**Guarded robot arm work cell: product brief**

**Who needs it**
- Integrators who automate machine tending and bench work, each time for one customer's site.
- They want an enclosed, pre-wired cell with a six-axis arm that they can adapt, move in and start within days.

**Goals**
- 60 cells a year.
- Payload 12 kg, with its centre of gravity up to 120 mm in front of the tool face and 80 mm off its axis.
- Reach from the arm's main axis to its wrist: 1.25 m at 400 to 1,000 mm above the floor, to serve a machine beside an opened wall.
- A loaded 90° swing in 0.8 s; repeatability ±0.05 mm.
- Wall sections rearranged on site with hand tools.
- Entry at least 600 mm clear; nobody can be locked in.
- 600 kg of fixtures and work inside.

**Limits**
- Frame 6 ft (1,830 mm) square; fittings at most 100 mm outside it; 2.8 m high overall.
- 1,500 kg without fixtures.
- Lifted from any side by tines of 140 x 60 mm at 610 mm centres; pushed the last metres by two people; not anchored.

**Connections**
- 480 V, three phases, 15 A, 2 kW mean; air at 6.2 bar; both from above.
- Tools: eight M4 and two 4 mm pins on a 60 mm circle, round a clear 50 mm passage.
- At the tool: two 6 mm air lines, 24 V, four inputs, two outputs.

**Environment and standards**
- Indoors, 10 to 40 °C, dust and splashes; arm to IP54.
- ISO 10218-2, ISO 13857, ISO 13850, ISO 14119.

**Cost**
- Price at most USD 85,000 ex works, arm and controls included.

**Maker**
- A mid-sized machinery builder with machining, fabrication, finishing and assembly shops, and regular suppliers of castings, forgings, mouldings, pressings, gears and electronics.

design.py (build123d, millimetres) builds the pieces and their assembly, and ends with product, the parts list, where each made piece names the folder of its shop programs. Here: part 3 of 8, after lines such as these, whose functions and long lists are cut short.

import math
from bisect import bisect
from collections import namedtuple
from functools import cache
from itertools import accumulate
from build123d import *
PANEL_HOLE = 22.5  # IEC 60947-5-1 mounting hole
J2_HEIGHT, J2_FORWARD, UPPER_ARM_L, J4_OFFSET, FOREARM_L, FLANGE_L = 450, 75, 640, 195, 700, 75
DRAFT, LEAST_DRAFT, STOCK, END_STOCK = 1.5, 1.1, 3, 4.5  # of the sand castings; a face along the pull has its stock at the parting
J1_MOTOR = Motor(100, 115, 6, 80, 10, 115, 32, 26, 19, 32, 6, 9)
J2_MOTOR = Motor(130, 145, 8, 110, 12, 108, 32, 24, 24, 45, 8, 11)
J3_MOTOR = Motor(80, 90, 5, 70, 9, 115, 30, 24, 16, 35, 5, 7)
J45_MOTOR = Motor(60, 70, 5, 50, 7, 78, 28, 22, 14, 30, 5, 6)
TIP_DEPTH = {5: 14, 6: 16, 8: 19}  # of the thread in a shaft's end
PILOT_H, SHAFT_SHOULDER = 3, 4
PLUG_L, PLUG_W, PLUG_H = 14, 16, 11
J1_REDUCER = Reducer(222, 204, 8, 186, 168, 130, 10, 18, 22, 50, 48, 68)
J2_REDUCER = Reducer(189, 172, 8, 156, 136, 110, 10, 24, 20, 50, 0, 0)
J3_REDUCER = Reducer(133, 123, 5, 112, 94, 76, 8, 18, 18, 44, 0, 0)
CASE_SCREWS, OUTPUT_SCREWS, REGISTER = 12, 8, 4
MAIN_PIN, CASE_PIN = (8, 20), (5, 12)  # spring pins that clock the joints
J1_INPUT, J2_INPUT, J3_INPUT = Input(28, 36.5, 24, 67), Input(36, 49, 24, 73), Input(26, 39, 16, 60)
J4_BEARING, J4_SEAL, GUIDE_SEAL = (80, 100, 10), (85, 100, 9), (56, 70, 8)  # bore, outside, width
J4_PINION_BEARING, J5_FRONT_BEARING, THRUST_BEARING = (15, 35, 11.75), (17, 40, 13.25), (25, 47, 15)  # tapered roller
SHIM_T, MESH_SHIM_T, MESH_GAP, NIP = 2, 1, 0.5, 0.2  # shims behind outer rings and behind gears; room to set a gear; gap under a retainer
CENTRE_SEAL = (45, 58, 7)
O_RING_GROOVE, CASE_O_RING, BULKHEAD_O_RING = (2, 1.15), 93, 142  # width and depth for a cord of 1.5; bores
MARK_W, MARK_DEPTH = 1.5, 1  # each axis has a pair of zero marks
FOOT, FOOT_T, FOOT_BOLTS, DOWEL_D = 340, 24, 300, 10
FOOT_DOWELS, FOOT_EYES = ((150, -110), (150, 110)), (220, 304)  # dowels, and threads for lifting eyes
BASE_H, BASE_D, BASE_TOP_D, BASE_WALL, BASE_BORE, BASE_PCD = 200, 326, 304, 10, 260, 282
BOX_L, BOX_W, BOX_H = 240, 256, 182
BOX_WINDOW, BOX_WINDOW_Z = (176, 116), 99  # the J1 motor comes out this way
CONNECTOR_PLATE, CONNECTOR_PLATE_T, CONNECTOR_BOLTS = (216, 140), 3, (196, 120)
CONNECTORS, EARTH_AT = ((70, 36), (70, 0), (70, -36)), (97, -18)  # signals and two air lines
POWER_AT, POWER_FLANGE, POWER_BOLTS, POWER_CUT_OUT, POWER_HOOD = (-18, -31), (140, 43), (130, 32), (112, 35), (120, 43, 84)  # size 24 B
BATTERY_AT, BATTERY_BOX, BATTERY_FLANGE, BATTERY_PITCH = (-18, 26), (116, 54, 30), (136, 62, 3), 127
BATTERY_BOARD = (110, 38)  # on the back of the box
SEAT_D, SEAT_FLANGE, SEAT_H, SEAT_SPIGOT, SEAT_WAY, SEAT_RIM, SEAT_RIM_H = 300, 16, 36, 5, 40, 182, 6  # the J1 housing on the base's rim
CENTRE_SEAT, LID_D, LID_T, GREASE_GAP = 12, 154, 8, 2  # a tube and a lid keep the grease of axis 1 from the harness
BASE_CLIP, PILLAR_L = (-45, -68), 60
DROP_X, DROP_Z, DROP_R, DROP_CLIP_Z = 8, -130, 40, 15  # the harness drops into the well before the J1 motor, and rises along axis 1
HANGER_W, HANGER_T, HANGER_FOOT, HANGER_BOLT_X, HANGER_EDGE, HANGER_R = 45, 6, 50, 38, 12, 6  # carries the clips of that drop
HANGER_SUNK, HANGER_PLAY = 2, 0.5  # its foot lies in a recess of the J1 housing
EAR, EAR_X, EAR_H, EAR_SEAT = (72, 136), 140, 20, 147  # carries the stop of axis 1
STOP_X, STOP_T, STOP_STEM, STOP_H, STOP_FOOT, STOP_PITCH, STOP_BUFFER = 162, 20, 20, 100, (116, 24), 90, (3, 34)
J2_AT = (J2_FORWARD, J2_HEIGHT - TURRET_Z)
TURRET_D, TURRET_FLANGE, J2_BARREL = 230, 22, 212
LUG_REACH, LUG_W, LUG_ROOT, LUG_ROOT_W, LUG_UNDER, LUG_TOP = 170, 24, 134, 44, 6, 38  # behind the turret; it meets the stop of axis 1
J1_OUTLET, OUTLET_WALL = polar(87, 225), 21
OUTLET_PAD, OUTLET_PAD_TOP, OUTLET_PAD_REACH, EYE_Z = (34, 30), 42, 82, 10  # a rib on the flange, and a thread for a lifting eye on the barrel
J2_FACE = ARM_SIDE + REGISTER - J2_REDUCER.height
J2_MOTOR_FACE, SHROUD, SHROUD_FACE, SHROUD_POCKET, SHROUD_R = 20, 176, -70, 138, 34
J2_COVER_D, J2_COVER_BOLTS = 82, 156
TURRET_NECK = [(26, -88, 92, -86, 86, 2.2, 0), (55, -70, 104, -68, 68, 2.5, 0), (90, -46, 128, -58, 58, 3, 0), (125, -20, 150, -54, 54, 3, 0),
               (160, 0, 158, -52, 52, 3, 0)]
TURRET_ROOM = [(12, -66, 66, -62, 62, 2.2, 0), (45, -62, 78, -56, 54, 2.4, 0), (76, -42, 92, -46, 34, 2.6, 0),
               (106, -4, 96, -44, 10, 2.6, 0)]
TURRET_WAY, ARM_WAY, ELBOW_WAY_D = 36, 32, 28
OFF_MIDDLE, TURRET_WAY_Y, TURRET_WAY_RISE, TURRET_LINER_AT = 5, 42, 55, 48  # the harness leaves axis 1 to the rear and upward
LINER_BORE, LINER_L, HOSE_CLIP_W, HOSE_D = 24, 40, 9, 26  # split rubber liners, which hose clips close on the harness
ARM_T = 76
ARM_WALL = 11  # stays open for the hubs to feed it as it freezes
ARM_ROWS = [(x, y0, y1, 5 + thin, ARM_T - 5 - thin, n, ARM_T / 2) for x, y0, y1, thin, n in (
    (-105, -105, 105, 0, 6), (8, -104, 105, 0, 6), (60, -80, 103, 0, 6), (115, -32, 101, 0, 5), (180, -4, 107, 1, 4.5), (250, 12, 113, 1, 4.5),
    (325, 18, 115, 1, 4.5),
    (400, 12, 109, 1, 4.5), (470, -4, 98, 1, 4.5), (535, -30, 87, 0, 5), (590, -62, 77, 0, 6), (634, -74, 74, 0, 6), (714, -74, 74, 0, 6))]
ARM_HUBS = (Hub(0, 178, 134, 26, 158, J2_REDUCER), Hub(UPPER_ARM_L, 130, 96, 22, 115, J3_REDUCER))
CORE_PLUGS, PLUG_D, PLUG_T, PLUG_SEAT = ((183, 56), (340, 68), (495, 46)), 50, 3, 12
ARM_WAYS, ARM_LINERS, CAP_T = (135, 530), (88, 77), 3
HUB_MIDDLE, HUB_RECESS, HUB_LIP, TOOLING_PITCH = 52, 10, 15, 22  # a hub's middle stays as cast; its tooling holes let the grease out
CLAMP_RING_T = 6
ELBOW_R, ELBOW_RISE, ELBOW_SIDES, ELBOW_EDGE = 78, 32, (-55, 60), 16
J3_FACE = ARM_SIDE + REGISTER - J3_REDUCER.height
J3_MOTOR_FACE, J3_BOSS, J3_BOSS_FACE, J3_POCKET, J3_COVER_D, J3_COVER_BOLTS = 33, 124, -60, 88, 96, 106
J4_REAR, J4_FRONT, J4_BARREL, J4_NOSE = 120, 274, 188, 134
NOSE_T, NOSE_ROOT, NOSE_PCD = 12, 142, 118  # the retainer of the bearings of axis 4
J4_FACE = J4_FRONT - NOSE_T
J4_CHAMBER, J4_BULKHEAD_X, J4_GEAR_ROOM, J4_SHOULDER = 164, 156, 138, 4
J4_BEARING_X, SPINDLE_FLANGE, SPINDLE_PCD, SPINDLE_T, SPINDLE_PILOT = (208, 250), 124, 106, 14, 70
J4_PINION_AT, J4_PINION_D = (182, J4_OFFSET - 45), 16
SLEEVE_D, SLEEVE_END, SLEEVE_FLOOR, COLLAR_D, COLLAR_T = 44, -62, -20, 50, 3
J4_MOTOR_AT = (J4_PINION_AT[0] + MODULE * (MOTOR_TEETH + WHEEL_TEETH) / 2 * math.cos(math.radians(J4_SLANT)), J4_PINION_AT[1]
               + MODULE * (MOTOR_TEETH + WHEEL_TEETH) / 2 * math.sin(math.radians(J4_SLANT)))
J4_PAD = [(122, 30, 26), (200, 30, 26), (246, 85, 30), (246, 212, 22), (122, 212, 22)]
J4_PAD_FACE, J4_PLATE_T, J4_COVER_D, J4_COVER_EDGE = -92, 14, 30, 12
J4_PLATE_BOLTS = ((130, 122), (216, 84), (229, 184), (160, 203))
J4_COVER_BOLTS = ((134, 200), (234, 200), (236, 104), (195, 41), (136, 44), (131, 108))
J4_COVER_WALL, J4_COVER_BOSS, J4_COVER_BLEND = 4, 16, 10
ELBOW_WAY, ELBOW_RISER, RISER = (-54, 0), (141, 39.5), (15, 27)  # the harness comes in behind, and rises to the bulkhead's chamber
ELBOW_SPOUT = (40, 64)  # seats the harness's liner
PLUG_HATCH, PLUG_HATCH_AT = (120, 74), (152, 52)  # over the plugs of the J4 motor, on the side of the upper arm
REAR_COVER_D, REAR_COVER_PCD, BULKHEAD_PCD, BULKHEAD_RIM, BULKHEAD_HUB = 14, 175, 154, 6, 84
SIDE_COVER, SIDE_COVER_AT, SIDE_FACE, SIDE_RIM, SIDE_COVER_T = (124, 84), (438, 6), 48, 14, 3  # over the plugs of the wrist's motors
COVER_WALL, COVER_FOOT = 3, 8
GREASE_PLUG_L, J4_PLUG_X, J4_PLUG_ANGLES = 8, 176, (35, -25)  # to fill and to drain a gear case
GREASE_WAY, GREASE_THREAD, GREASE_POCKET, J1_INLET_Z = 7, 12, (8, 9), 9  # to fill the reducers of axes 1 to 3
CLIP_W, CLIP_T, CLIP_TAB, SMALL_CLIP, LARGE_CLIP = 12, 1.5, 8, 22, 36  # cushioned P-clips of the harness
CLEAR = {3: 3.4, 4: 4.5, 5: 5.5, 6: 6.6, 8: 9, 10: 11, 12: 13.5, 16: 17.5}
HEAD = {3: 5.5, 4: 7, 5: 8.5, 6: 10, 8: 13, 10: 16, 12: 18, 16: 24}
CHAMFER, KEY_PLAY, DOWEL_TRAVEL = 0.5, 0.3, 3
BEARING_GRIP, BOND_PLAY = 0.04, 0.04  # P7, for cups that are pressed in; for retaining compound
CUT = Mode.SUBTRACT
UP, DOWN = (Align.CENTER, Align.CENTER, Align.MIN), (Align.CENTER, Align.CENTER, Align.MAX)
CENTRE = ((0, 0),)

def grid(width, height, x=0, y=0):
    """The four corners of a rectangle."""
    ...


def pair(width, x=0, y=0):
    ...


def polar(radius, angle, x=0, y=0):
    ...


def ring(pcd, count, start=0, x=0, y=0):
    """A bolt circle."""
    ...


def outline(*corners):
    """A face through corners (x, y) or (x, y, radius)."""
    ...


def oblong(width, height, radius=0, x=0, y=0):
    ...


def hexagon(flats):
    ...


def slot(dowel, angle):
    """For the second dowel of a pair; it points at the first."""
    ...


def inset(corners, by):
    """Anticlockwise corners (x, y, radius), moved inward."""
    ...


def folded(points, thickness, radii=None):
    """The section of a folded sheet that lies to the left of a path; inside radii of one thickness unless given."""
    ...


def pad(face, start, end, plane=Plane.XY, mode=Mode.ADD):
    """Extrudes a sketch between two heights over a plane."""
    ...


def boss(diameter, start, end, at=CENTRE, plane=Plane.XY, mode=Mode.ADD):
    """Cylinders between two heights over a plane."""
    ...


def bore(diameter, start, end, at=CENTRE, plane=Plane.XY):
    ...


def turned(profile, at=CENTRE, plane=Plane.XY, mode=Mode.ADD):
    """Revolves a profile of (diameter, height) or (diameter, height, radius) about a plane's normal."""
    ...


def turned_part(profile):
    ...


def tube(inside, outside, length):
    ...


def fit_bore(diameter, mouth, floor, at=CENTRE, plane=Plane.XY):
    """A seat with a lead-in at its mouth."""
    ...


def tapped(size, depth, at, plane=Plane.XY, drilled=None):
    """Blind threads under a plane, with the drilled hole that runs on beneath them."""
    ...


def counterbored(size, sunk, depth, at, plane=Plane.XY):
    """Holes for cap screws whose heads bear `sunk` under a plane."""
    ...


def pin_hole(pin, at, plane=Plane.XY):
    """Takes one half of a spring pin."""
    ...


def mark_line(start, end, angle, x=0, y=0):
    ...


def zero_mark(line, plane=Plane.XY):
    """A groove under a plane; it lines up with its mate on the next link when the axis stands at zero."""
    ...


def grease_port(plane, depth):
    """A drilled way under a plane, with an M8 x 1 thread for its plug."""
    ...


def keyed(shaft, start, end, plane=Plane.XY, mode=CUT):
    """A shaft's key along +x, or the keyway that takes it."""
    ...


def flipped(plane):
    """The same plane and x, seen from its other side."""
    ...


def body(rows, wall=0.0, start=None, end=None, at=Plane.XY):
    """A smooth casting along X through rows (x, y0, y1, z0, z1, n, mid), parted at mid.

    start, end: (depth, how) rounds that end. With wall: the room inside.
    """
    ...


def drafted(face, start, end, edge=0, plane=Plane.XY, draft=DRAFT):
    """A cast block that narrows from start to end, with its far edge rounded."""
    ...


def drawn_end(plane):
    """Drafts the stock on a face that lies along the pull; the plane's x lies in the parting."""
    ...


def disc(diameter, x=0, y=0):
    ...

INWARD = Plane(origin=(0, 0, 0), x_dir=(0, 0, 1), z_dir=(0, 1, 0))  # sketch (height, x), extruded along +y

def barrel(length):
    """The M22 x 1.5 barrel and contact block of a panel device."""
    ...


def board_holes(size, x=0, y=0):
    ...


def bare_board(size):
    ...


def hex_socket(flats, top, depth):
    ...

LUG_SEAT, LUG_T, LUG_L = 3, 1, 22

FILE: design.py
@cache
def make_earth_lug():
    with BuildPart() as lug:
        boss(12, 0, LUG_T)
        pad(oblong(LUG_L, 5, x=LUG_L / 2), 0, LUG_T)
        boss(6, 12, LUG_L, [(0, 2)], Plane.YZ)
        bore(6.4, 0, LUG_T)
    return lug.part


@cache
def make_ring(inside, outside, width):
    """A washer, a lip seal or a sleeve."""
    with BuildPart() as part:
        Cylinder(outside / 2, width, align=UP)
        Hole(inside / 2)
    return part.part


def raceway(inside, outside, width, shoulder, play):
    rim, crest = inside + shoulder * (outside - inside), inside + 0.8 * (outside - inside) + 10 * play
    near, far = 0.3 * width - play, 0.7 * width + play
    return [(rim, 0), (rim, near), (crest, near), (crest, far), (rim, far), (rim, width)]


@cache
def make_inner_ring(inside, outside, width):
    return turned_part([(inside, width), (inside, 0), *raceway(inside, outside, width, 0.32, 0)])


@cache
def make_outer_ring(inside, outside, width):
    return turned_part([(outside, width), (outside, 0), *raceway(inside, outside, width, 0.6, 0.03)])


@cache
def make_o_ring(inside, cord):
    with BuildPart() as seal:
        Torus((inside + cord) / 2, cord / 2)
    return seal.part


def o_ring_groove(inside, face, at=CENTRE):
    """In a face that looks up, inside its circle of screws."""
    width, depth = O_RING_GROOVE
    turned(tube(inside, inside + 2 * width, depth), at, Plane.XY.offset(face - depth), CUT)


def make_liner(way):
    return make_ring(LINER_BORE, way - 0.2, LINER_L)


@cache
def make_hose_clip(way):
    """Drawn tight, 0.3 into the liner."""
    inside = way - 0.8
    with BuildPart() as clip:
        turned(tube(inside, inside + 1.6, HOSE_CLIP_W))
        boss(8, -9, 9, [(inside / 2 + 4.4, HOSE_CLIP_W / 2)], Plane.XZ)  # worm
    return clip.part


@cache
def make_pillar():
    with BuildPart() as pillar:
        pad(hexagon(10), 0, PILLAR_L)
        boss(6, 0, -10)
        bore(6, PILLAR_L - 12, PILLAR_L)
    return pillar.part


def clip_loop(bundle):
    """The middle of a P-clip's loop: beside its screw, and over its foot."""
    return CLIP_TAB + bundle / 2, CLIP_T + bundle / 2


@cache
def make_p_clip(bundle, size):
    """Its screw stands on the origin, and the leads run along x."""
    loop = clip_loop(bundle)
    with BuildPart() as clip:
        boss(bundle + 2 * CLIP_T, -CLIP_W / 2, CLIP_W / 2, [loop], Plane.YZ)
        pad(outline((-CLIP_W / 2, -6, 3), (CLIP_W / 2, -6, 3), (CLIP_W / 2, loop[0]), (-CLIP_W / 2, loop[0])), 0, 2 * CLIP_T)
        bore(bundle, -CLIP_W, CLIP_W, [loop], Plane.YZ)
        bore(CLEAR[size], 0, 2 * CLIP_T)
    return clip.part


@cache
def make_grease_plug():
    with BuildPart() as plug:
        boss(8, 0, -GREASE_PLUG_L)
        hex_socket(4, 0, 4)
    return plug.part


@cache
def make_bumper():
    with BuildPart() as bumper:
        Cone(7.2, 8, 3, align=DOWN)
    return bumper.part


# ---------------------------------------------------------------- Servo motors and reducers: mounting face on z = 0, output toward +z
def motor_bolts(motor, x=0, y=0):
    return ring(motor.pcd, 4, 45, x, y)


def rotor_of(motor):
    """Diameter and ends of the magnet carrier."""
    return round(0.54 * motor.square), -motor.flange - 8, 10 - motor.stator


@cache
def make_stator(motor):
    magnets, front, rear = rotor_of(motor)
    with BuildPart() as stator:
        pad(oblong(motor.square, motor.square, round(0.11 * motor.square)), 0, -motor.stator)
        bore(HEAD[motor.screw] + 2, -motor.flange, -motor.stator, motor_bolts(motor))
        for x, y in grid(motor.square, motor.square):
            pad(oblong(motor.square - motor.pcd * math.sqrt(0.5) + 3, motor.square - motor.pcd * math.sqrt(0.5) + 3, x=x, y=y), -motor.flange,
                -motor.stator, mode=CUT)
        bore(CLEAR[motor.screw], 0, -motor.flange, motor_bolts(motor))
        boss(motor.pilot - 0.03, 0, PILOT_H)
        turned([(motor.pilot + 1.4, 0), (motor.pilot + 6.8, 0), (motor.pilot + 6.8, -1.5), (motor.pilot + 1.4, -1.5)], mode=CUT)  # O-ring groove
        bore(magnets + 1, front + 0.2, rear - 0.2)
        bore(motor.shaft + 3.06, PILOT_H, -motor.stator)
    return stator.part


@cache
def make_rotor(motor):
    magnets, front, rear = rotor_of(motor)
    with BuildPart() as rotor:
        boss(magnets, front, rear)
        boss(motor.shaft + 3, SHAFT_SHOULDER, -motor.stator - motor.brake - 6)
        boss(motor.shaft, SHAFT_SHOULDER, motor.reach)
        keyed(motor.shaft, SHAFT_SHOULDER + 4, motor.reach, mode=Mode.ADD)
        if motor.tip:
            bore(motor.tip, motor.reach - TIP_DEPTH[motor.tip], motor.reach)
    return rotor.part


def brake_diameter(motor):
    return motor.pcd - HEAD[motor.screw] - 3


def encoder_diameter(motor):
    return round(0.6 * brake_diameter(motor))


def power_plug(motor):
    """Width of the plug for power and brake, and where its lead lies: beside the axis and along it."""
    width = motor.lead + 5
    return width, (encoder_diameter(motor) + width + 1) / 2, -motor.stator - motor.brake - 1.1 * motor.lead


@cache
def make_brake(motor):
    back, (width, y, z) = -motor.stator - motor.brake, power_plug(motor)
    with BuildPart() as brake:
        boss(brake_diameter(motor), -motor.stator, back)
        pad(oblong(2 * width, width, 2, y=y), back, z - width / 2)  # keyed power socket with its right-angle plug
        bore(motor.shaft + 3.6, -motor.stator, back)
    return brake.part


@cache
def make_encoder(motor):
    top, size = -motor.stator - motor.brake, encoder_diameter(motor)
    with BuildPart() as encoder:
        turned([(0, top - 7), (motor.shaft + 4, top - 7), (motor.shaft + 4, top), (size, top), (size, top - motor.encoder, 5),
                (0, top - motor.encoder)])
        pad(oblong(PLUG_H + 5, PLUG_W, 2, (size + PLUG_H - 5) / 2), top - 1, top - 1 - PLUG_L)  # keyed socket with its right-angle plug
    return encoder.part


def case_bolts(reducer, x=0, y=0):
    return ring(reducer.pcd, CASE_SCREWS, 180 / CASE_SCREWS, x, y)


def output_bolts(reducer, x=0, y=0):
    return ring(reducer.out_pcd, OUTPUT_SCREWS, 180 / OUTPUT_SCREWS, x, y)


def case_pin(reducer, x=0, y=0):
    return polar(reducer.pcd / 2, 90, x, y)


def output_pin(reducer, x=0, y=0):
    return polar(reducer.out_pcd / 2, 180, x, y)


@cache
def make_reducer_case(r):
    """The pin ring, with the outer races of the main bearings and the lip seal."""
    back, front = 10.1 - r.spigot, r.height - 20.1
    with BuildPart() as case:
        turned([(r.out + 0.1, -r.spigot), (r.body - 2, -r.spigot), (r.body - 0.05, 1 - r.spigot), (r.body - 0.05, 0), (r.rim, 0), (r.rim, r.flange),
                (r.body, r.flange), (r.body, r.height - 6), (r.out + 0.1, r.height - 6), (r.out + 0.1, front), (r.out - 6, front), (r.out - 6, back),
                (r.out + 0.1, back)])
        bore(CLEAR[r.screw], 0, r.flange, case_bolts(r))
        bore(CASE_PIN[0], 0, r.flange, [case_pin(r)])
        pad(oblong(2 * MARK_DEPTH, MARK_W, x=-r.body / 2), r.height - 16, r.height, mode=CUT)  # zero mark
    return case.part


@cache
def make_reducer_carrier(r, gear, motor_face):
    """The carrier with its cranks and cycloid discs; motor_face is where the motor's flange lies."""
    back, front = 10 - r.spigot, r.height - 20
    with BuildPart() as carrier:
        turned([(0, -r.spigot), (r.out, -r.spigot), (r.out, back), (r.out - 20, back), (r.out - 20, front), (r.out - 0.05, front),
                (r.out - 0.05, r.height - 1), (r.out - 2, r.height), (0, r.height)])
        bore(r.out_screw, r.height, r.height - 18, output_bolts(r))
        pin_hole(MAIN_PIN, output_pin(r), Plane.XY.offset(r.height))
        if r.passage:
            bore(r.passage, -r.spigot, r.height)
        else:
            bore(gear.sleeve + 1, -r.spigot, motor_face + gear.sleeve_end + 1)
        bore(gear.pinion + 1, -r.spigot, r.height, [(r.offset, 0)])
    return carrier.part


def socket(motor, room):
    """The keyed bore that takes a motor's shaft, with room beyond its end."""
    bore(motor.shaft, 0, motor.reach + room)
    keyed(motor.shaft, 0, motor.reach + room)


@cache
def make_input_gear(gear, motor):
    """A bolt draws it against the shoulder of the motor's shaft."""
    with BuildPart() as part:
        boss(gear.sleeve, SHAFT_SHOULDER, gear.sleeve_end)
        boss(gear.pinion, gear.sleeve_end, gear.pinion_end)
        socket(motor, 0.2)
        bore(CLEAR[motor.tip], 0, gear.pinion_end)
    return part.part

# ---------------------------------------------------------------- Arm base
BOX_FACE = Plane((-BOX_L, 0, BOX_WINDOW_Z), (0, -1, 0), (-1, 0, 0))
BASE_BOLTS = ring(BASE_PCD, 8, 22.5)
J1_MOTOR_AT = (-J1_REDUCER.offset, 0)
BASE_PIN, J1_CARRIER_PIN = polar(BASE_PCD / 2, 90), (-output_pin(J1_REDUCER)[0], 0)
STOP_BOLTS = [(STOP_X, y) for y, _ in pair(STOP_PITCH)]
J1_INLET = Plane((-SEAT_D / 2, 0, J1_INLET_Z), (0, 1, 0), (-1, 0, 0)), SEAT_D / 2 - J1_REDUCER.offset - J1_INPUT.sleeve / 2
J1_MARK = mark_line(J1_REDUCER.out / 2 + 3, SEAT_RIM / 2 + 1, 180)
CLIP_ASIDE, CLIP_OVER = clip_loop(LARGE_CLIP)
DROP_Y, HANGER_Z = BASE_CLIP[1] - CLIP_ASIDE, BASE_H - SEAT_SPIGOT + HANGER_SUNK
HANGER_X, HANGER_Y = DROP_X + CLIP_OVER, BASE_CLIP[1] - HANGER_EDGE + HANGER_W / 2
HANGER_FACE = Plane((0, 0, 0), (0, 0, 1), (-1, 0, 0))  # x runs down the hanger
HANGER_CLIPS = [(HANGER_Z - DROP_CLIP_Z, HANGER_Y - BASE_CLIP[1]), (HANGER_Z - DROP_Z - CLIP_ASIDE, HANGER_Y - DROP_Y / 2)]
HANGER_BOLTS = [(HANGER_BOLT_X, y) for y, _ in pair(HANGER_W - 2 * HANGER_EDGE)]
# As seen from under the J1 housing
HANGER_THREADS = [(HANGER_X + x, y - HANGER_Y) for x, y in HANGER_BOLTS]
HANGER_SEAT, HANGER_SEAT_AT = (HANGER_FOOT + HANGER_PLAY, HANGER_W + HANGER_PLAY), (HANGER_X + HANGER_FOOT / 2, -HANGER_Y)
RIM_DRILLED = 50
PRINT = 30  # cores reach this far out of a casting


@cache
def base_blank():
    with BuildPart() as blank:
        add(drafted(oblong(FOOT, FOOT, 20), -STOCK, FOOT_T + 2, 3))
        turned([(0, -STOCK), (BASE_D, -STOCK), (BASE_TOP_D, BASE_H + STOCK), (0, BASE_H + STOCK)])
        add(drafted(oblong(BOX_L, BOX_W, 16, -BOX_L / 2 - END_STOCK - 1), -STOCK, BOX_H, 10, draft=LEAST_DRAFT))
    return blank.part


@cache
def base_core():
    inside, neck = BASE_D - 2 * BASE_WALL, BASE_BORE - 2 * STOCK
    with BuildPart() as core:
        turned([(0, -PRINT), (inside - 2, -PRINT), (inside, -STOCK), (inside - 18, BASE_H - 40, 8), (neck, BASE_H - 20, 8),
                (neck - 3, BASE_H + PRINT), (0, BASE_H + PRINT)])
        room = oblong(BOX_L - 100, BOX_W - 2 * BASE_WALL, 10, -BOX_L / 2 - 40)
        add(drafted(room, -STOCK, BOX_H - BASE_WALL, 6))
        add(drafted(room, -STOCK, -PRINT))
        pad(oblong(*BOX_WINDOW, 12), -20, 15, BOX_FACE)
        # The window's print runs down to the parting.
        add(drafted(oblong(PRINT + 20, BOX_WINDOW[0] + 24, 8, -BOX_L - PRINT / 2), -STOCK, BOX_H - 20) - base_blank())
    return core.part


@cache
def make_arm_base():
    with BuildPart() as base:
        add(base_blank())
        add(base_core(), mode=CUT)
        pad(oblong(3 * FOOT, 3 * FOOT), 0, -STOCK, mode=CUT)
        bore(2 * FOOT, BASE_H, BASE_H + STOCK)
        fit_bore(BASE_BORE, BASE_H, BASE_H - 8)
        tapped(10, 16, BASE_BOLTS, Plane.XY.offset(BASE_H), RIM_DRILLED)
        pin_hole(MAIN_PIN, BASE_PIN, Plane.XY.offset(BASE_H))
        bore(10, 0, FOOT_T + 2, grid(*FOOT_EYES))  # M10
        bore(32, FOOT_T, FOOT_T + 2, grid(FOOT_BOLTS, FOOT_BOLTS))
        bore(CLEAR[16], 0, FOOT_T, grid(FOOT_BOLTS, FOOT_BOLTS))
        bore(DOWEL_D, 0, FOOT_T + 2, FOOT_DOWELS[:1])
        pad(Pos(FOOT_DOWELS[1]) * slot(DOWEL_D, 90), 0, FOOT_T + 2, mode=CUT)
        pad(oblong(2 * BOX_W, 2 * BOX_H), 0, 10, BOX_FACE, CUT)
        bore(5, 0, -16, grid(*CONNECTOR_BOLTS), BOX_FACE)  # M5
    return base.part


CHUCKING = 3.8  # a spigot that the first set-up holds, and the second takes off


@cache
def j1_housing_blank():
    under, shoulder = -SEAT_SPIGOT - 2, SEAT_H - SEAT_RIM_H
    with BuildPart() as blank:
        turned([(0, under - CHUCKING), (SEAT_RIM - 1, under - CHUCKING), (SEAT_RIM, under), (BASE_BORE + 2 * STOCK, under),
                (BASE_BORE + 2 * STOCK + 4, -STOCK), (SEAT_D, -STOCK), (SEAT_D - 2, SEAT_FLANGE + 2, 3), (BASE_BORE, SEAT_FLANGE + 2, 4),
                (TURRET_D, shoulder, 6), (SEAT_RIM + 2 * STOCK, shoulder), (SEAT_RIM + 2 * STOCK - 1, SEAT_H + STOCK), (0, SEAT_H + STOCK)])
        add(drafted(oblong(*EAR, 8, EAR_X), -STOCK, EAR_H + STOCK))
    return blank.part


@cache
def make_j1_housing():
    """Carries the reducer of axis 1 above and its motor below."""
    under = flipped(Plane.XY.offset(-SEAT_SPIGOT))
    with BuildPart() as housing:
        add(j1_housing_blank())
        turned([(0, -SEAT_SPIGOT), (BASE_BORE - 0.1, -SEAT_SPIGOT), (BASE_BORE - 0.1, 0), (2 * SEAT_D, 0), (2 * SEAT_D, -20), (0, -20)], mode=CUT)
        turned([(0, SEAT_H), (SEAT_RIM, SEAT_H), (SEAT_RIM, SEAT_H - SEAT_RIM_H), (TURRET_D, SEAT_H - SEAT_RIM_H), (TURRET_D, 2 * SEAT_H),
                (0, 2 * SEAT_H)], mode=CUT)
        fit_bore(J1_REDUCER.out, SEAT_H, SEAT_H - REGISTER)
        bore(HEAD[10] + 2, SEAT_FLANGE, SEAT_H, BASE_BOLTS)
        bore(CLEAR[10], 0, SEAT_FLANGE, BASE_BOLTS)
        bore(MAIN_PIN[0], 0, SEAT_H, [BASE_PIN])
        pad(oblong(EAR[0], 2 * EAR[1], x=EAR_SEAT + EAR[0] / 2), EAR_H, SEAT_H, mode=CUT)
        bore(10, 0, EAR_H, STOP_BOLTS)  # M10
        fit_bore(SEAT_WAY, -SEAT_SPIGOT, SEAT_H)
        bore(CENTRE_SEAL[0], SEAT_H - REGISTER - CENTRE_SEAT, SEAT_H)
        pin_hole(MAIN_PIN, J1_CARRIER_PIN, Plane.XY.offset(SEAT_H - REGISTER))
        zero_mark(J1_MARK, Plane.XY.offset(SEAT_H))
        grease_port(*J1_INLET)
        tapped(6, 12, [(BASE_CLIP[0], -BASE_CLIP[1])], under)
        pad(oblong(*HANGER_SEAT, HANGER_R, *HANGER_SEAT_AT), 0, -HANGER_SUNK, under, CUT)
        tapped(6, 12, HANGER_THREADS, under.offset(-HANGER_SUNK))
        fit_bore(J1_MOTOR.pilot, 0, -PILOT_H - 1, [J1_MOTOR_AT], under)
        bore(J1_INPUT.sleeve + 2, 0, -2 * SEAT_H, [J1_MOTOR_AT], under)
        counterbored(10, 17, 2 * SEAT_H, output_bolts(J1_REDUCER), under)
        tapped(J1_MOTOR.screw, 12, motor_bolts(J1_MOTOR, *J1_MOTOR_AT), under)
    return housing.part


@cache
def make_harness_hanger():
    """Hangs from the J1 housing into the well, and holds the harness at the foot of its run along axis 1. Its z points down."""
    length = HANGER_CLIPS[1][0] + HANGER_EDGE
    with BuildPart() as hanger:
        pad(folded([(0, length), (0, 0), (HANGER_FOOT, 0)], HANGER_T), -HANGER_W / 2, HANGER_W / 2, Plane.XZ)
        fillet(hanger.edges().filter_by(Axis.X).group_by(Axis.Z)[-1], HANGER_R)
        fillet(hanger.edges().filter_by(Axis.Z).group_by(Axis.X)[-1], HANGER_R)
        bore(CLEAR[6], 0, HANGER_T, HANGER_BOLTS)
        bore(6, 0, -HANGER_T, HANGER_CLIPS, HANGER_FACE)  # M6
    return hanger.part


LID_Y = J1_REDUCER.spigot + GREASE_GAP  # in the turret
CENTRE_L, CENTRE_D = CENTRE_SEAT + J1_REDUCER.height + LID_Y + LID_T + 3, CENTRE_SEAL[0] - BOND_PLAY
CENTRE_TUBE = [(SEAT_WAY, 0), (CENTRE_D, 0), (CENTRE_D, CENTRE_L - 2), (CENTRE_D - 1, CENTRE_L), (SEAT_WAY + 2, CENTRE_L), (SEAT_WAY, CENTRE_L - 2)]
GREASE_LID = [(CENTRE_SEAL[0] + 4, 0), (LID_D - 2 * BOND_PLAY, 0), (LID_D - 2 * BOND_PLAY, LID_T - CHAMFER), (LID_D - 1, LID_T),
              (CENTRE_SEAL[1] + 1, LID_T), (CENTRE_SEAL[1], LID_T - CHAMFER), (CENTRE_SEAL[1], LID_T - CENTRE_SEAL[2]),
              (CENTRE_SEAL[0] + 4, LID_T - CENTRE_SEAL[2])]


@cache
def make_centre_tube():
    """Takes the harness through the reducer of axis 1."""
    return turned_part(CENTRE_TUBE)


@cache
def make_grease_lid():
    """Closes the turret over the reducer of axis 1, and carries the seal that runs on the centre tube."""
    return turned_part(GREASE_LID)


@cache
def make_stop_post():
    """Holds the drive's peak torque; struck at speed, its stem bends at 14 kN and takes up some 500 J, and it is then renewed."""
    (foot, high), x = STOP_FOOT, STOP_STEM / 2
    half = [(foot / 2, 0), (foot / 2, high, 3), (x, high, 10), (x, STOP_H, 3)]
    with BuildPart() as post:
        pad(outline(*half, *[(-p[0], *p[1:]) for p in half[::-1]]), -STOP_T / 2, STOP_T / 2, Plane.YZ)
        bore(CLEAR[10], 0, high, swapped(pair(STOP_PITCH)))
    return post.part


@cache
def make_stop_buffer():
    wall, length = STOP_BUFFER
    with BuildPart() as sleeve:
        pad(oblong(STOP_T + 2 * wall, STOP_STEM + 2 * wall, wall) - oblong(STOP_T, STOP_STEM), 0, -length)
    return sleeve.part


BATTERY_BOLTS = pair(BATTERY_PITCH, *BATTERY_AT)


@cache
def make_connector_plate():
    with BuildPart() as plate:
        with BuildSketch():
            RectangleRounded(*CONNECTOR_PLATE, 8)
            with Locations(POWER_AT):
                RectangleRounded(*POWER_CUT_OUT, 2, mode=CUT)
            with Locations(BATTERY_AT):
                RectangleRounded(BATTERY_BOX[0] + 1, BATTERY_BOX[1] + 1, 5, mode=CUT)
        extrude(amount=CONNECTOR_PLATE_T)
        bore(CLEAR[5], 0, CONNECTOR_PLATE_T, grid(*CONNECTOR_BOLTS))
        bore(PANEL_HOLE, 0, CONNECTOR_PLATE_T, CONNECTORS)
        bore(4, 0, CONNECTOR_PLATE_T, BATTERY_BOLTS + grid(*POWER_BOLTS, *POWER_AT))  # M4
    return plate.part


POWER_INSERT, POWER_GLAND = 22, 26


@cache
def make_power_connector():
    """Bulkhead housing with its insert, and the hood of the cable, locked by two levers."""
    length, width, height = POWER_HOOD
    with BuildPart() as plug:
        pad(oblong(*POWER_FLANGE, 4), 0, 4)
        pad(oblong(length, width, 6), 4, height)
        fillet(plug.faces().sort_by(Axis.Z)[-1].edges(), 5)
        for x, _ in pair(length - 30):
            pad(oblong(14, width + 8, 2, x), 14, 44)
        boss(36, height, height + POWER_GLAND)
        pad(oblong(POWER_CUT_OUT[0] - 4, POWER_CUT_OUT[1] - 1, 2), 0, -POWER_INSERT)
        bore(CLEAR[4], 0, 4, grid(*POWER_BOLTS))
    return plug.part


@cache
def make_connector():
    with BuildPart() as plug:
        turned([(0, 0), (32, 0), (32, 4), (26, 4), (26, 8), (30, 8), (30, 26, 1), (24, 30), (22, 46, 2), (0, 46)])
        barrel(22)
    return plug.part


@cache
def make_air_fitting():
    with BuildPart() as fitting:
        pad(outline(*ring(30, 6)), 0, 7)
        boss(16, 7, 22)
        barrel(22)
        bore(6, -22, 22)
    return fitting.part


@cache
def make_battery_box():
    """Sits in the connector plate; its cap comes off from outside."""
    (length, width, depth), flange = BATTERY_BOX, BATTERY_FLANGE[2]
    with BuildPart() as box:
        pad(oblong(*BATTERY_FLANGE[:2], 5), 0, flange)
        pad(oblong(length, width, 5), flange + 4, -depth)
        boss(10, flange + 4, flange + 9, pair(length - 30))  # thumb screws of the cap
        bore(CLEAR[4], 0, flange, pair(BATTERY_PITCH))
        bore(3, -depth, 5 - depth, board_holes(BATTERY_BOARD))  # M3
    return box.part


@cache
def make_battery_board():
    return bare_board(BATTERY_BOARD)


# ---------------------------------------------------------------- Turret
RISING = Plane((0, 0, 0), (0, 1, 0), (0, 0, -1))  # rows that run up the turret: their y is forward
TURRET_OUTLET = Pos(-OFF_MIDDLE, TURRET_WAY_Y) * Rot(0, 0, -TURRET_WAY_RISE) * Rot(0, -90, 0) * Pos(0, 0, TURRET_LINER_AT)
TURRET_FOOT = Plane((0, 0, 0), (1, 0, 0), (0, -1, 0))
J2_COVER_HOLES = ring(J2_COVER_BOLTS, 4, 0, *J2_AT)
TURRET_EYE = Plane((J2_AT[0], J2_AT[1] + J2_BARREL / 2, EYE_Z), (1, 0, 0), (0, 1, 0))


def mirrored_rows(rows):
    return [(x, y0, y1, -z1, -z0, n, -mid) for x, y0, y1, z0, z1, n, mid in rows]


@cache
def turret_blank():
    with BuildPart() as blank:
        turned([(0, END_STOCK + 1), (TURRET_D, END_STOCK + 1), (TURRET_D, -TURRET_FLANGE, 6), (TURRET_D - 60, -TURRET_FLANGE - 14),
                (0, -TURRET_FLANGE - 18)], plane=TURRET_FOOT)
        drawn_end(TURRET_FOOT)
        for reach, width, rise in ((LUG_REACH, LUG_W, 0), (LUG_ROOT, LUG_ROOT_W, 1)):
            lug = outline((-reach, LUG_UNDER - rise, 4), (-70, LUG_UNDER - rise), (-70, LUG_TOP + rise), (-reach, LUG_TOP + rise, 8))
            for way in (-1, 1):
                add(drafted(lug, 0, way * width / 2, 3))
        add(drafted(oblong(*OUTLET_PAD, 6, J1_OUTLET[0], OUTLET_PAD_TOP - OUTLET_PAD[1] / 2), 0, -OUTLET_PAD_REACH, 3))
        add(body(TURRET_NECK, at=RISING))
        add(drafted(disc(J2_BARREL, *J2_AT), 0, J2_FACE + STOCK))
        add(drafted(disc(J2_BARREL, *J2_AT), 0, -26, 16))
        add(drafted(oblong(SHROUD, SHROUD, SHROUD_R + 8, *J2_AT), 0, SHROUD_FACE - STOCK))
    return blank.part


@cache
def turret_core():
    recess = J2_FACE - J2_REDUCER.spigot - 2
    with BuildPart() as core:
        boss(J1_REDUCER.body - 2 * STOCK, PRINT, STOCK - LID_Y, plane=TURRET_FOOT)
        boss(LID_D - 2 * STOCK, 0, STOCK - LID_Y - LID_T, plane=TURRET_FOOT)
        add(body(mirrored_rows(TURRET_ROOM), at=RISING))
        boss(TURRET_WAY, -20, LINER_L + 20, plane=Plane(TURRET_OUTLET))
        add(drafted(oblong(SHROUD_POCKET + 6, SHROUD_POCKET + 6, 14, *J2_AT), SHROUD_FACE - STOCK, J2_MOTOR_FACE - STOCK))
        add(drafted(oblong(SHROUD_POCKET + 6, SHROUD_POCKET + 6, 14, *J2_AT), SHROUD_FACE - STOCK, SHROUD_FACE - PRINT))
        boss(J2_INPUT.sleeve + 14, 0, J2_FACE, [J2_AT])
        add(drafted(disc(J2_REDUCER.body - 2 * STOCK, *J2_AT), J2_FACE + STOCK, recess + STOCK))
        add(drafted(disc(J2_REDUCER.body - 2 * STOCK, *J2_AT), J2_FACE + STOCK, J2_FACE + PRINT))
    return core.part


def inlet_pocket(reducer, x=0, y=0):
    return x - reducer.body / 2 + GREASE_POCKET[0], y


def reducer_inlet(reducer, at, face, reach):
    """The grease way from the back of a joint to a pocket behind its reducer: its mouth and its length."""
    z = face - reducer.spigot - GREASE_GAP - GREASE_POCKET[1] + GREASE_WAY / 2 + CHAMFER
    return Plane((at[0] - reach, at[1], z), (0, 1, 0), (-1, 0, 0)), reach + inlet_pocket(reducer)[0]


J2_INLET = reducer_inlet(J2_REDUCER, J2_AT, J2_FACE, J2_BARREL / 2)


def reducer_seat(reducer, motor, at, face, motor_face, pocket, reach):
    """The faces of a shoulder or elbow joint: the reducer on the right of a wall, the motor on its left."""
    floor = face - reducer.spigot - GREASE_GAP
    bore(2 * reach, face, face + 40, [at])
    fit_bore(reducer.body, face, floor, [at])
    tapped(reducer.screw, 2 * reducer.screw + 2, case_bolts(reducer, *at), Plane.XY.offset(face))
    pad(oblong(pocket, pocket, 10, *at), motor_face, motor_face - 2 * STOCK, mode=CUT)
    fit_bore(motor.pilot, motor_face, motor_face + PILOT_H + 1, [at])
    bore(motor.screw, motor_face, floor, motor_bolts(motor, *at))
    pin_hole(CASE_PIN, case_pin(reducer, *at), Plane.XY.offset(face))
    bore(GREASE_POCKET[0], floor, floor - GREASE_POCKET[1], [inlet_pocket(reducer, *at)])


def from_left(z):
    """A face that looks toward -z, with x and y swapped."""
    return Plane((0, 0, z), (0, 1, 0), (0, 0, -1))


def swapped(points):
    return [(y, x) for x, y in points]


@cache
def make_turret():
    with BuildPart() as turret:
        add(turret_blank())
        add(turret_core(), mode=CUT)
        bore(2 * TURRET_D, 0, 10, plane=TURRET_FOOT)
        fit_bore(J1_REDUCER.body, 0, -LID_Y, plane=TURRET_FOOT)
        bore(LID_D, 0, -LID_Y - LID_T, plane=TURRET_FOOT)
        bore(8, -LID_Y, -LID_Y - OUTLET_WALL, [J1_OUTLET], TURRET_FOOT)  # M8 x 1
        pin_hole(CASE_PIN, case_pin(J1_REDUCER), TURRET_FOOT)
        grease_port(*J2_INLET)
        tapped(10, 17, CENTRE, TURRET_EYE)
        tapped(J1_REDUCER.screw, 16, case_bolts(J1_REDUCER), TURRET_FOOT)
        reducer_seat(J2_REDUCER, J2_MOTOR, J2_AT, J2_FACE, J2_MOTOR_FACE, SHROUD_POCKET, J2_BARREL / 2 + 2)
        pad(oblong(SHROUD + 4, SHROUD + 4, 9, *J2_AT), SHROUD_FACE, SHROUD_FACE - 10, mode=CUT)
        tapped(5, 10, swapped(J2_COVER_HOLES), from_left(SHROUD_FACE))
    return turret.part


def cover(face, inside, depth, edge, holes, size):
    """A shell that stands on z = 0 and closes toward -z; its screws lie at the bottom of sunk columns."""
    with BuildPart() as shell:
        outer = drafted(face, 0, -depth, edge)
        add(outer)
        add(drafted(inside, 0, COVER_WALL - depth, edge - COVER_WALL), mode=CUT)
        boss(HEAD[size] + 5, 0, -depth, holes)
        add(outer, mode=Mode.INTERSECT)
        bore(HEAD[size] + 1.5, -COVER_FOOT, -depth, holes)
        bore(CLEAR[size], 0, -COVER_FOOT, holes)
    return shell.part


@cache
def make_j2_cover():
    size, room = SHROUD - 3, SHROUD - 3 - 2 * COVER_WALL
    return cover(oblong(size, size, SHROUD_R + 6), oblong(room, room, SHROUD_R + 6 - COVER_WALL), J2_COVER_D, 18, ring(J2_COVER_BOLTS, 4), 5)


# ---------------------------------------------------------------- Upper arm (x from J2 to J3, y toward its back)
@cache
def upper_arm_blank():
    with BuildPart() as blank:
        add(body(ARM_ROWS, start=(ARM_ROWS[0][2], "z"), end=(ARM_ROWS[-1][2], "z")))
        for hub in ARM_HUBS:
            add(drafted(disc(hub.boss, hub.x), ARM_T / 2, -STOCK))
            add(drafted(disc(hub.boss, hub.x), ARM_T / 2, ARM_T + STOCK))
            add(drafted(disc(HUB_MIDDLE - 8, hub.x), -STOCK, HUB_RECESS, 3), mode=CUT)
    return blank.part


@cache
def upper_arm_core():
    with BuildPart() as core:
        add(body([(100, -24, *ARM_ROWS[3][2:]), *ARM_ROWS[4:9], (560, *ARM_ROWS[9][1:])], ARM_WALL, start=(14, "flat"), end=(14, "flat")))
        for x, y in CORE_PLUGS:
            add(drafted(disc(PLUG_D - 6, x, y), ARM_T / 2, -PRINT))
        boss(ARM_WAY, 60, 130, [(ARM_T / 2, x) for x in ARM_WAYS], INWARD)
        for hub in ARM_HUBS:
            floor, room, mouth = hub.floor + STOCK, hub.boss - 6, hub.pocket + 2
            turned([(0, floor), (room, floor, 8), (room, ARM_T - HUB_LIP, 6), (mouth, ARM_T - HUB_LIP), (mouth, ARM_T + STOCK),
                    (mouth - 2, ARM_T + PRINT), (0, ARM_T + PRINT)], [(hub.x, 0)])
    return core.part


def hub_mark(hub):
    return mark_line(hub.reducer.body / 2 - 2, hub.boss / 2 + 1, -90, hub.x)


@cache
def make_upper_arm():
    with BuildPart() as arm:
        add(upper_arm_blank())
        add(upper_arm_core(), mode=CUT)
        for hub in ARM_HUBS:
            at, r = [(hub.x, 0)], hub.reducer
            bore(hub.boss + 4, 0, -STOCK, at)
            bore(hub.boss + 4, ARM_T, ARM_T + STOCK, at)
            fit_bore(r.out, 0, REGISTER, at)
            turned(tube(HUB_MIDDLE, hub.pocket, STOCK + 1), at, Plane.XY.offset(hub.floor), CUT)
            bore(8, 0, ARM_T, pair(TOOLING_PITCH, hub.x))  # M8 x 1
            pin_hole(MAIN_PIN, output_pin(r, hub.x), flipped(Plane.XY.offset(REGISTER)))
            zero_mark(hub_mark(hub), flipped(Plane.XY))
            bore(CLEAR[r.out_screw], 0, hub.floor, output_bolts(r, hub.x))
            tapped(4, 8, ring(hub.cap_pcd, 4, 45, hub.x), Plane.XY.offset(ARM_T))
        bore(PLUG_D, 0, PLUG_SEAT, CORE_PLUGS)
    return arm.part


def clamp_ring(hub):
    """Spreads the carrier's screws, of class 12.9, over the cast floor of a hub."""
    with BuildPart() as plate:
        Cylinder(hub.pocket / 2 - 1, CLAMP_RING_T, align=UP)
        Hole(hub.reducer.out_pcd - hub.pocket / 2 + 1)
        bore(CLEAR[hub.reducer.out_screw], 0, CLAMP_RING_T, output_bolts(hub.reducer))
    return plate.part


@cache
def make_shoulder_ring():
    return clamp_ring(ARM_HUBS[0])


@cache
def make_elbow_ring():
    return clamp_ring(ARM_HUBS[1])


def hub_cap(hub):
    with BuildPart() as cap:
        Cylinder(hub.boss / 2 - 2, CAP_T, align=UP)
        bore(CLEAR[4], 0, CAP_T, ring(hub.cap_pcd, 4, 45))
    return cap.part


@cache
def make_shoulder_cap():
    return hub_cap(ARM_HUBS[0])


@cache
def make_elbow_cap():
    return hub_cap(ARM_HUBS[1])


CORE_PLUG = [(0, 0), (PLUG_D + 0.08, 0), (PLUG_D + 0.08, PLUG_T - CHAMFER), (PLUG_D - 1, PLUG_T), (0, PLUG_T)]


@cache
def make_core_plug():
    return turned_part(CORE_PLUG)


# ---------------------------------------------------------------- Elbow housing and axis 4
J4_AXIS = Plane((0, J4_OFFSET, 0), (0, 1, 0), (1, 0, 0))
ELBOW_HEEL = -ELBOW_R / math.tan(math.radians(90 - ELBOW_RISE) / 2)
ELBOW_WEB = [(-ELBOW_R, ELBOW_R, ELBOW_R), (-ELBOW_R, ELBOW_HEEL, ELBOW_R),
             (258, ELBOW_HEEL + (258 + ELBOW_R) * math.tan(math.radians(ELBOW_RISE)), 40), (258, J4_OFFSET, 24), (J4_REAR + 4, J4_OFFSET, 24),
             (J4_REAR + 4, ELBOW_R, 14)]
ELBOW_ROOM = [(80, -30, 14), (246, 74, 20), (246, 104, 10), (134, 104, 10), (134, 68, 10), (80, 68, 14)]
J4_WINDOW = J45_MOTOR.square + 8
NOSE_BOLTS = ring(NOSE_PCD, 8, 22.5)
J3_INLET = reducer_inlet(J3_REDUCER, (0, 0), J3_FACE, ELBOW_R)
J4_PLUG_WALL = (J4_BARREL - J4_GEAR_ROOM) / 2
J4_PLUGS = [Plane((Pos(J4_PLUG_X, J4_OFFSET) * Rot(-angle, 0, 0) * Pos(0, 0, J4_BARREL / 2))) for angle in J4_PLUG_ANGLES]
HATCH_FACE = Plane(Pos(*PLUG_HATCH_AT, J3_FACE) * Rot(0, 0, ELBOW_RISE))
HATCH_BOLTS, HATCH_WINDOW = grid(*(size - SIDE_RIM for size in PLUG_HATCH)), [size - 2 * SIDE_RIM + 2 for size in PLUG_HATCH]
HATCH_FACING = [size + 6 for size in PLUG_HATCH]


def elbow_barrel():
    rear, front = J4_REAR - END_STOCK - 1, J4_FACE + END_STOCK + 1
    with BuildPart() as barrel:
        turned([(0, rear), (J4_BARREL, rear), (J4_BARREL - 4, 190, 120), (NOSE_ROOT + 10, 250, 60), (NOSE_ROOT - 3, front), (0, front)],
               plane=J4_AXIS)
        drawn_end(flipped(J4_AXIS.offset(J4_REAR)))
        drawn_end(J4_AXIS.offset(J4_FACE))
    return barrel.part


def elbow_spout():
    diameter, reach = ELBOW_SPOUT
    with BuildPart() as spout:
        boss(diameter, 0, -reach - END_STOCK - 1, [ELBOW_WAY], Plane.YZ)
        drawn_end(flipped(Plane.YZ.offset(-reach)))
    return spout.part


@cache
def elbow_blank():
    with BuildPart() as blank:
        for side in ELBOW_SIDES:
            add(drafted(outline(*ELBOW_WEB), 0, side, ELBOW_EDGE))
        add(elbow_barrel())
        add(elbow_spout())
        add(drafted(disc(2 * ELBOW_R - 8), 0, J3_FACE + STOCK))
        add(drafted(oblong(J3_BOSS, J3_BOSS, 30), 0, J3_BOSS_FACE - STOCK))
        add(drafted(outline(*inset(J4_PAD, -2.4)), 0, J4_PAD_FACE - STOCK))
        add(drafted(oblong(PLUG_HATCH[0] + 4, PLUG_HATCH[1] + 4, 9), -J3_FACE, STOCK, plane=HATCH_FACE))
    return blank.part


@cache
def elbow_core():
    chamber, bearing, wall = J4_CHAMBER - 2 * STOCK, J4_BEARING[1] - 8, J4_BEARING_X[0] - J4_SHOULDER
    with BuildPart() as core:
        turned([(0, J4_REAR - PRINT), (chamber, J4_REAR - PRINT), (chamber, J4_BULKHEAD_X - STOCK), (J4_GEAR_ROOM, J4_BULKHEAD_X - STOCK),
                (J4_GEAR_ROOM, wall, 3), (bearing, wall), (bearing, J4_FACE + PRINT), (0, J4_FACE + PRINT)], plane=J4_AXIS)
        add(drafted(outline(*ELBOW_ROOM), 0, ELBOW_SIDES[0] + 9, 6))
        add(drafted(outline(*ELBOW_ROOM), 0, ELBOW_SIDES[1] - 9, 6))
        pad(outline((25, -53), (44, -53, 10), (95, -21, 10), (95, 68, 10), (25, 68, 10)), -44, 26)
        for end in (J3_MOTOR_FACE - STOCK, J3_BOSS_FACE - PRINT):
            add(drafted(oblong(J3_POCKET + 6, J3_POCKET + 6, 8), J3_BOSS_FACE - STOCK, end))
        boss(J3_INPUT.sleeve + 14, 0, J3_FACE)
        for end in (J3_FACE - J3_REDUCER.spigot - 2 + STOCK, J3_FACE + PRINT):
            add(drafted(disc(J3_REDUCER.body - 2 * STOCK), J3_FACE + STOCK, end))
        for end in (20, J4_PAD_FACE - PRINT):
            add(drafted(oblong(J4_WINDOW + 2, J4_WINDOW + 2, 9, *J4_MOTOR_AT), J4_PAD_FACE - STOCK, end))
        for end in (-PRINT, PRINT):
            add(drafted(oblong(*HATCH_WINDOW, 12), STOCK, end, plane=HATCH_FACE))
        for side in (ELBOW_SIDES[0] + 9, 22):
            add(drafted(disc(2 * ELBOW_R - 18), 0, side, 8))
        boss(ELBOW_WAY_D, -10, -ELBOW_R - PRINT, [ELBOW_WAY], Plane.YZ)
        pad(oblong(*RISER[::-1], 3.5, *ELBOW_RISER[::-1]), 60, 140, INWARD)
    return core.part

@cache
def make_elbow_housing():
    """Both bearings of axis 4 lie in one bore, which is cut from the front."""
    rear = flipped(J4_AXIS.offset(J4_REAR))
    with BuildPart() as housing:
        add(elbow_blank())
        add(elbow_core(), mode=CUT)
        reducer_seat(J3_REDUCER, J3_MOTOR, (0, 0), J3_FACE, J3_MOTOR_FACE, J3_POCKET, ELBOW_R)
        pad(oblong(J3_BOSS + 4, J3_BOSS + 4, 9), J3_BOSS_FACE, J3_BOSS_FACE - 10, mode=CUT)
        tapped(4, 8, ring(J3_COVER_BOLTS, 4), from_left(J3_BOSS_FACE))
        pad(oblong(400, 400, x=J4_PINION_AT[0], y=J4_PINION_AT[1]), J4_PAD_FACE, J4_PAD_FACE - 10, mode=CUT)
        fit_bore(SLEEVE_D, J4_PAD_FACE, SLEEVE_FLOOR, [J4_PINION_AT])
        tapped(5, 10, swapped(J4_PLATE_BOLTS), from_left(J4_PAD_FACE))
        bore(J4_BARREL + 4, 0, 10, plane=rear)
        fit_bore(J4_CHAMBER, J4_REAR, J4_BULKHEAD_X, plane=J4_AXIS)
        tapped(4, 8, ring(REAR_COVER_PCD, 4, 45), rear)
        tapped(4, 8, ring(BULKHEAD_PCD, 4), flipped(J4_AXIS.offset(J4_BULKHEAD_X)))
        bore(J4_BARREL, J4_FACE, J4_FACE + 10, plane=J4_AXIS)
        fit_bore(J4_BEARING[1], J4_FACE, J4_BEARING_X[0], plane=J4_AXIS)
        tapped(5, 12, NOSE_BOLTS, J4_AXIS.offset(J4_FACE))
        pad(oblong(*HATCH_FACING, 9), 0, STOCK + 1, HATCH_FACE, CUT)
        tapped(4, 8, HATCH_BOLTS, HATCH_FACE)
        grease_port(*J3_INLET)
        for plane in J4_PLUGS:
            bore(8, 0, -J4_PLUG_WALL - 1, plane=plane)  # M8 x 1
    return housing.part


@cache
def make_j3_cover():
    size, room = J3_BOSS - 3, J3_BOSS - 3 - 2 * COVER_WALL
    return cover(oblong(size, size, 28), oblong(room, room, 28 - COVER_WALL), J3_COVER_D, 16, ring(J3_COVER_BOLTS, 4), 4)


@cache
def make_elbow_cover():
    """The J4 motor is plugged through its window once the unit is in, and unplugged before it comes out."""
    with BuildPart() as lid:
        with BuildSketch():
            RectangleRounded(*PLUG_HATCH, 7)
        extrude(amount=SIDE_COVER_T)
        bore(CLEAR[4], 0, SIDE_COVER_T, HATCH_BOLTS)
    return lid.part


J4_PLATE_OUT = J4_PAD_FACE - J4_PLATE_T


@cache
def make_j4_gear_plate():
    """With motor, spur pair and hypoid pinion it forms a unit that is set on the bench."""
    with BuildPart() as plate:
        pad(outline(*J4_PAD), 0, -J4_PLATE_T)
        bore(COLLAR_D + 0.4, 0, -COLLAR_T, [J4_PINION_AT])
        fit_bore(SLEEVE_D, -COLLAR_T, -J4_PLATE_T, [J4_PINION_AT])
        fit_bore(J45_MOTOR.pilot, 0, -PILOT_H - 1, [J4_MOTOR_AT])
        bore(30, 0, -J4_PLATE_T, [J4_MOTOR_AT])
        bore(J45_MOTOR.screw, 0, -J4_PLATE_T, motor_bolts(J45_MOTOR, *J4_MOTOR_AT))  # M5
        bore(4, 0, -J4_PLATE_T, J4_COVER_BOLTS)  # M4
        counterbored(5, 6, J4_PLATE_T, swapped(J4_PLATE_BOLTS), from_left(-J4_PLATE_T))
    return plate.part


@cache
def j4_cover_blank():
    return drafted(outline(*J4_PAD), STOCK, -J4_COVER_D, J4_COVER_EDGE)


@cache
def j4_cover_core():
    with BuildSketch() as room:
        add(outline(*inset(J4_PAD, J4_COVER_WALL + J4_COVER_BLEND)))
        with Locations(*J4_COVER_BOLTS):
            Circle(J4_COVER_BOSS / 2 + J4_COVER_BLEND, mode=CUT)
        offset(amount=J4_COVER_BLEND)
    with BuildPart() as core:
        add(drafted(room.face(), STOCK, J4_COVER_WALL - J4_COVER_D, J4_COVER_EDGE - J4_COVER_WALL))
        add(drafted(room.face(), STOCK, PRINT))
    return core.part


@cache
def make_j4_gear_cover():
    """The outer wall of the gear case. It grows with the gear plate when both warm, and its milled rim takes flange sealant."""
    with BuildPart() as shell:
        add(j4_cover_blank())
        add(j4_cover_core(), mode=CUT)
        split(bisect_by=Plane.XY, keep=Keep.BOTTOM)
        counterbored(4, J4_COVER_D - COVER_FOOT, J4_COVER_D, swapped(J4_COVER_BOLTS), from_left(-J4_COVER_D))
    return shell.part


SLEEVE_L = SLEEVE_END - J4_PLATE_OUT
SLEEVE_SEAT, SLEEVE_BORE, SLEEVE_LIP = J4_PINION_BEARING[1] - BEARING_GRIP, J4_PINION_BEARING[1] - 7, 2
SLEEVE_SHOULDERS = (SLEEVE_LIP + J4_PINION_BEARING[2], SLEEVE_L - J4_PINION_BEARING[2])
COLLAR_Z = SLEEVE_L - J4_PLATE_T
PINION_SLEEVE = [(SLEEVE_SEAT + 1, 0), (SLEEVE_D - 2, 0), (SLEEVE_D - 0.04, 1), (SLEEVE_D - 0.04, COLLAR_Z), (COLLAR_D, COLLAR_Z),
                 (COLLAR_D, COLLAR_Z + COLLAR_T), (SLEEVE_D + 0.07, COLLAR_Z + COLLAR_T), (SLEEVE_D + 0.07, SLEEVE_L - CHAMFER),
                 (SLEEVE_D - 1, SLEEVE_L), (SLEEVE_SEAT + 1, SLEEVE_L), (SLEEVE_SEAT, SLEEVE_L - CHAMFER), (SLEEVE_SEAT, SLEEVE_SHOULDERS[1]),
                 (SLEEVE_BORE, SLEEVE_SHOULDERS[1]), (SLEEVE_BORE, SLEEVE_SHOULDERS[0]), (SLEEVE_SEAT, SLEEVE_SHOULDERS[0]), (SLEEVE_SEAT, CHAMFER)]


@cache
def make_pinion_sleeve():
    """Its collar lies between gear plate and housing, and takes the pinion's thrust both ways."""
    return turned_part(PINION_SLEEVE)


J4_PINION_SPACER = tube(15.2, 19, SLEEVE_SHOULDERS[1] - SLEEVE_SHOULDERS[0])
SPACER_PAIR_L = J4_BEARING_X[1] - J4_BEARING_X[0] - J4_BEARING[2]
SPINDLE_SPACER, OUTER_SPACER = tube(J4_BEARING[0] + 0.2, 86, SPACER_PAIR_L), tube(J4_BEARING[1] - 7, J4_BEARING[1] - 0.2, SPACER_PAIR_L)


@cache
def make_j4_pinion_spacer():
    """Lapped at assembly to set the preload of the pinion's bearings."""
    return turned_part(J4_PINION_SPACER)


@cache
def make_spindle_spacer():
    """Ground to one length with the outer spacer, so that the matched bearings keep the preload that they are sold with."""
    return turned_part(SPINDLE_SPACER)


@cache
def make_outer_spacer():
    return turned_part(OUTER_SPACER)


NOSE_SPIGOT, NOSE_SEAL = J4_BEARING_X[1] + J4_BEARING[2] - J4_FACE, NOSE_T - J4_SEAL[2]
NOSE_RETAINER = [(J4_BEARING[1] - 7, NOSE_SPIGOT), (J4_BEARING[1] - 0.05, NOSE_SPIGOT), (J4_BEARING[1] - 0.05, NIP), (NOSE_ROOT, NIP), (NOSE_ROOT, 2),
                 (J4_NOSE, NOSE_T), (J4_SEAL[1] + 1, NOSE_T), (J4_SEAL[1], NOSE_T - CHAMFER), (J4_SEAL[1], NOSE_SEAL), (J4_BEARING[1] - 7, NOSE_SEAL)]
NOSE_SUNK, NOSE_MARK = 5.5, mark_line(SPINDLE_FLANGE / 2 - 2, NOSE_ROOT / 2, 0)


@cache
def make_nose_retainer():
    """Clamps the outer rings and their spacer against the housing's shoulder, and carries the lip seal."""
    face = Plane.XY.offset(NOSE_T)
    with BuildPart() as retainer:
        turned(NOSE_RETAINER)
        counterbored(5, NOSE_SUNK, NOSE_T, NOSE_BOLTS, face)
        zero_mark(NOSE_MARK, face)
    return retainer.part


def mesh_shim(pilot, outside):
    """Lies behind a ring gear; lapped at assembly to set the backlash."""
    return make_ring(pilot + 0.4, outside, MESH_SHIM_T)
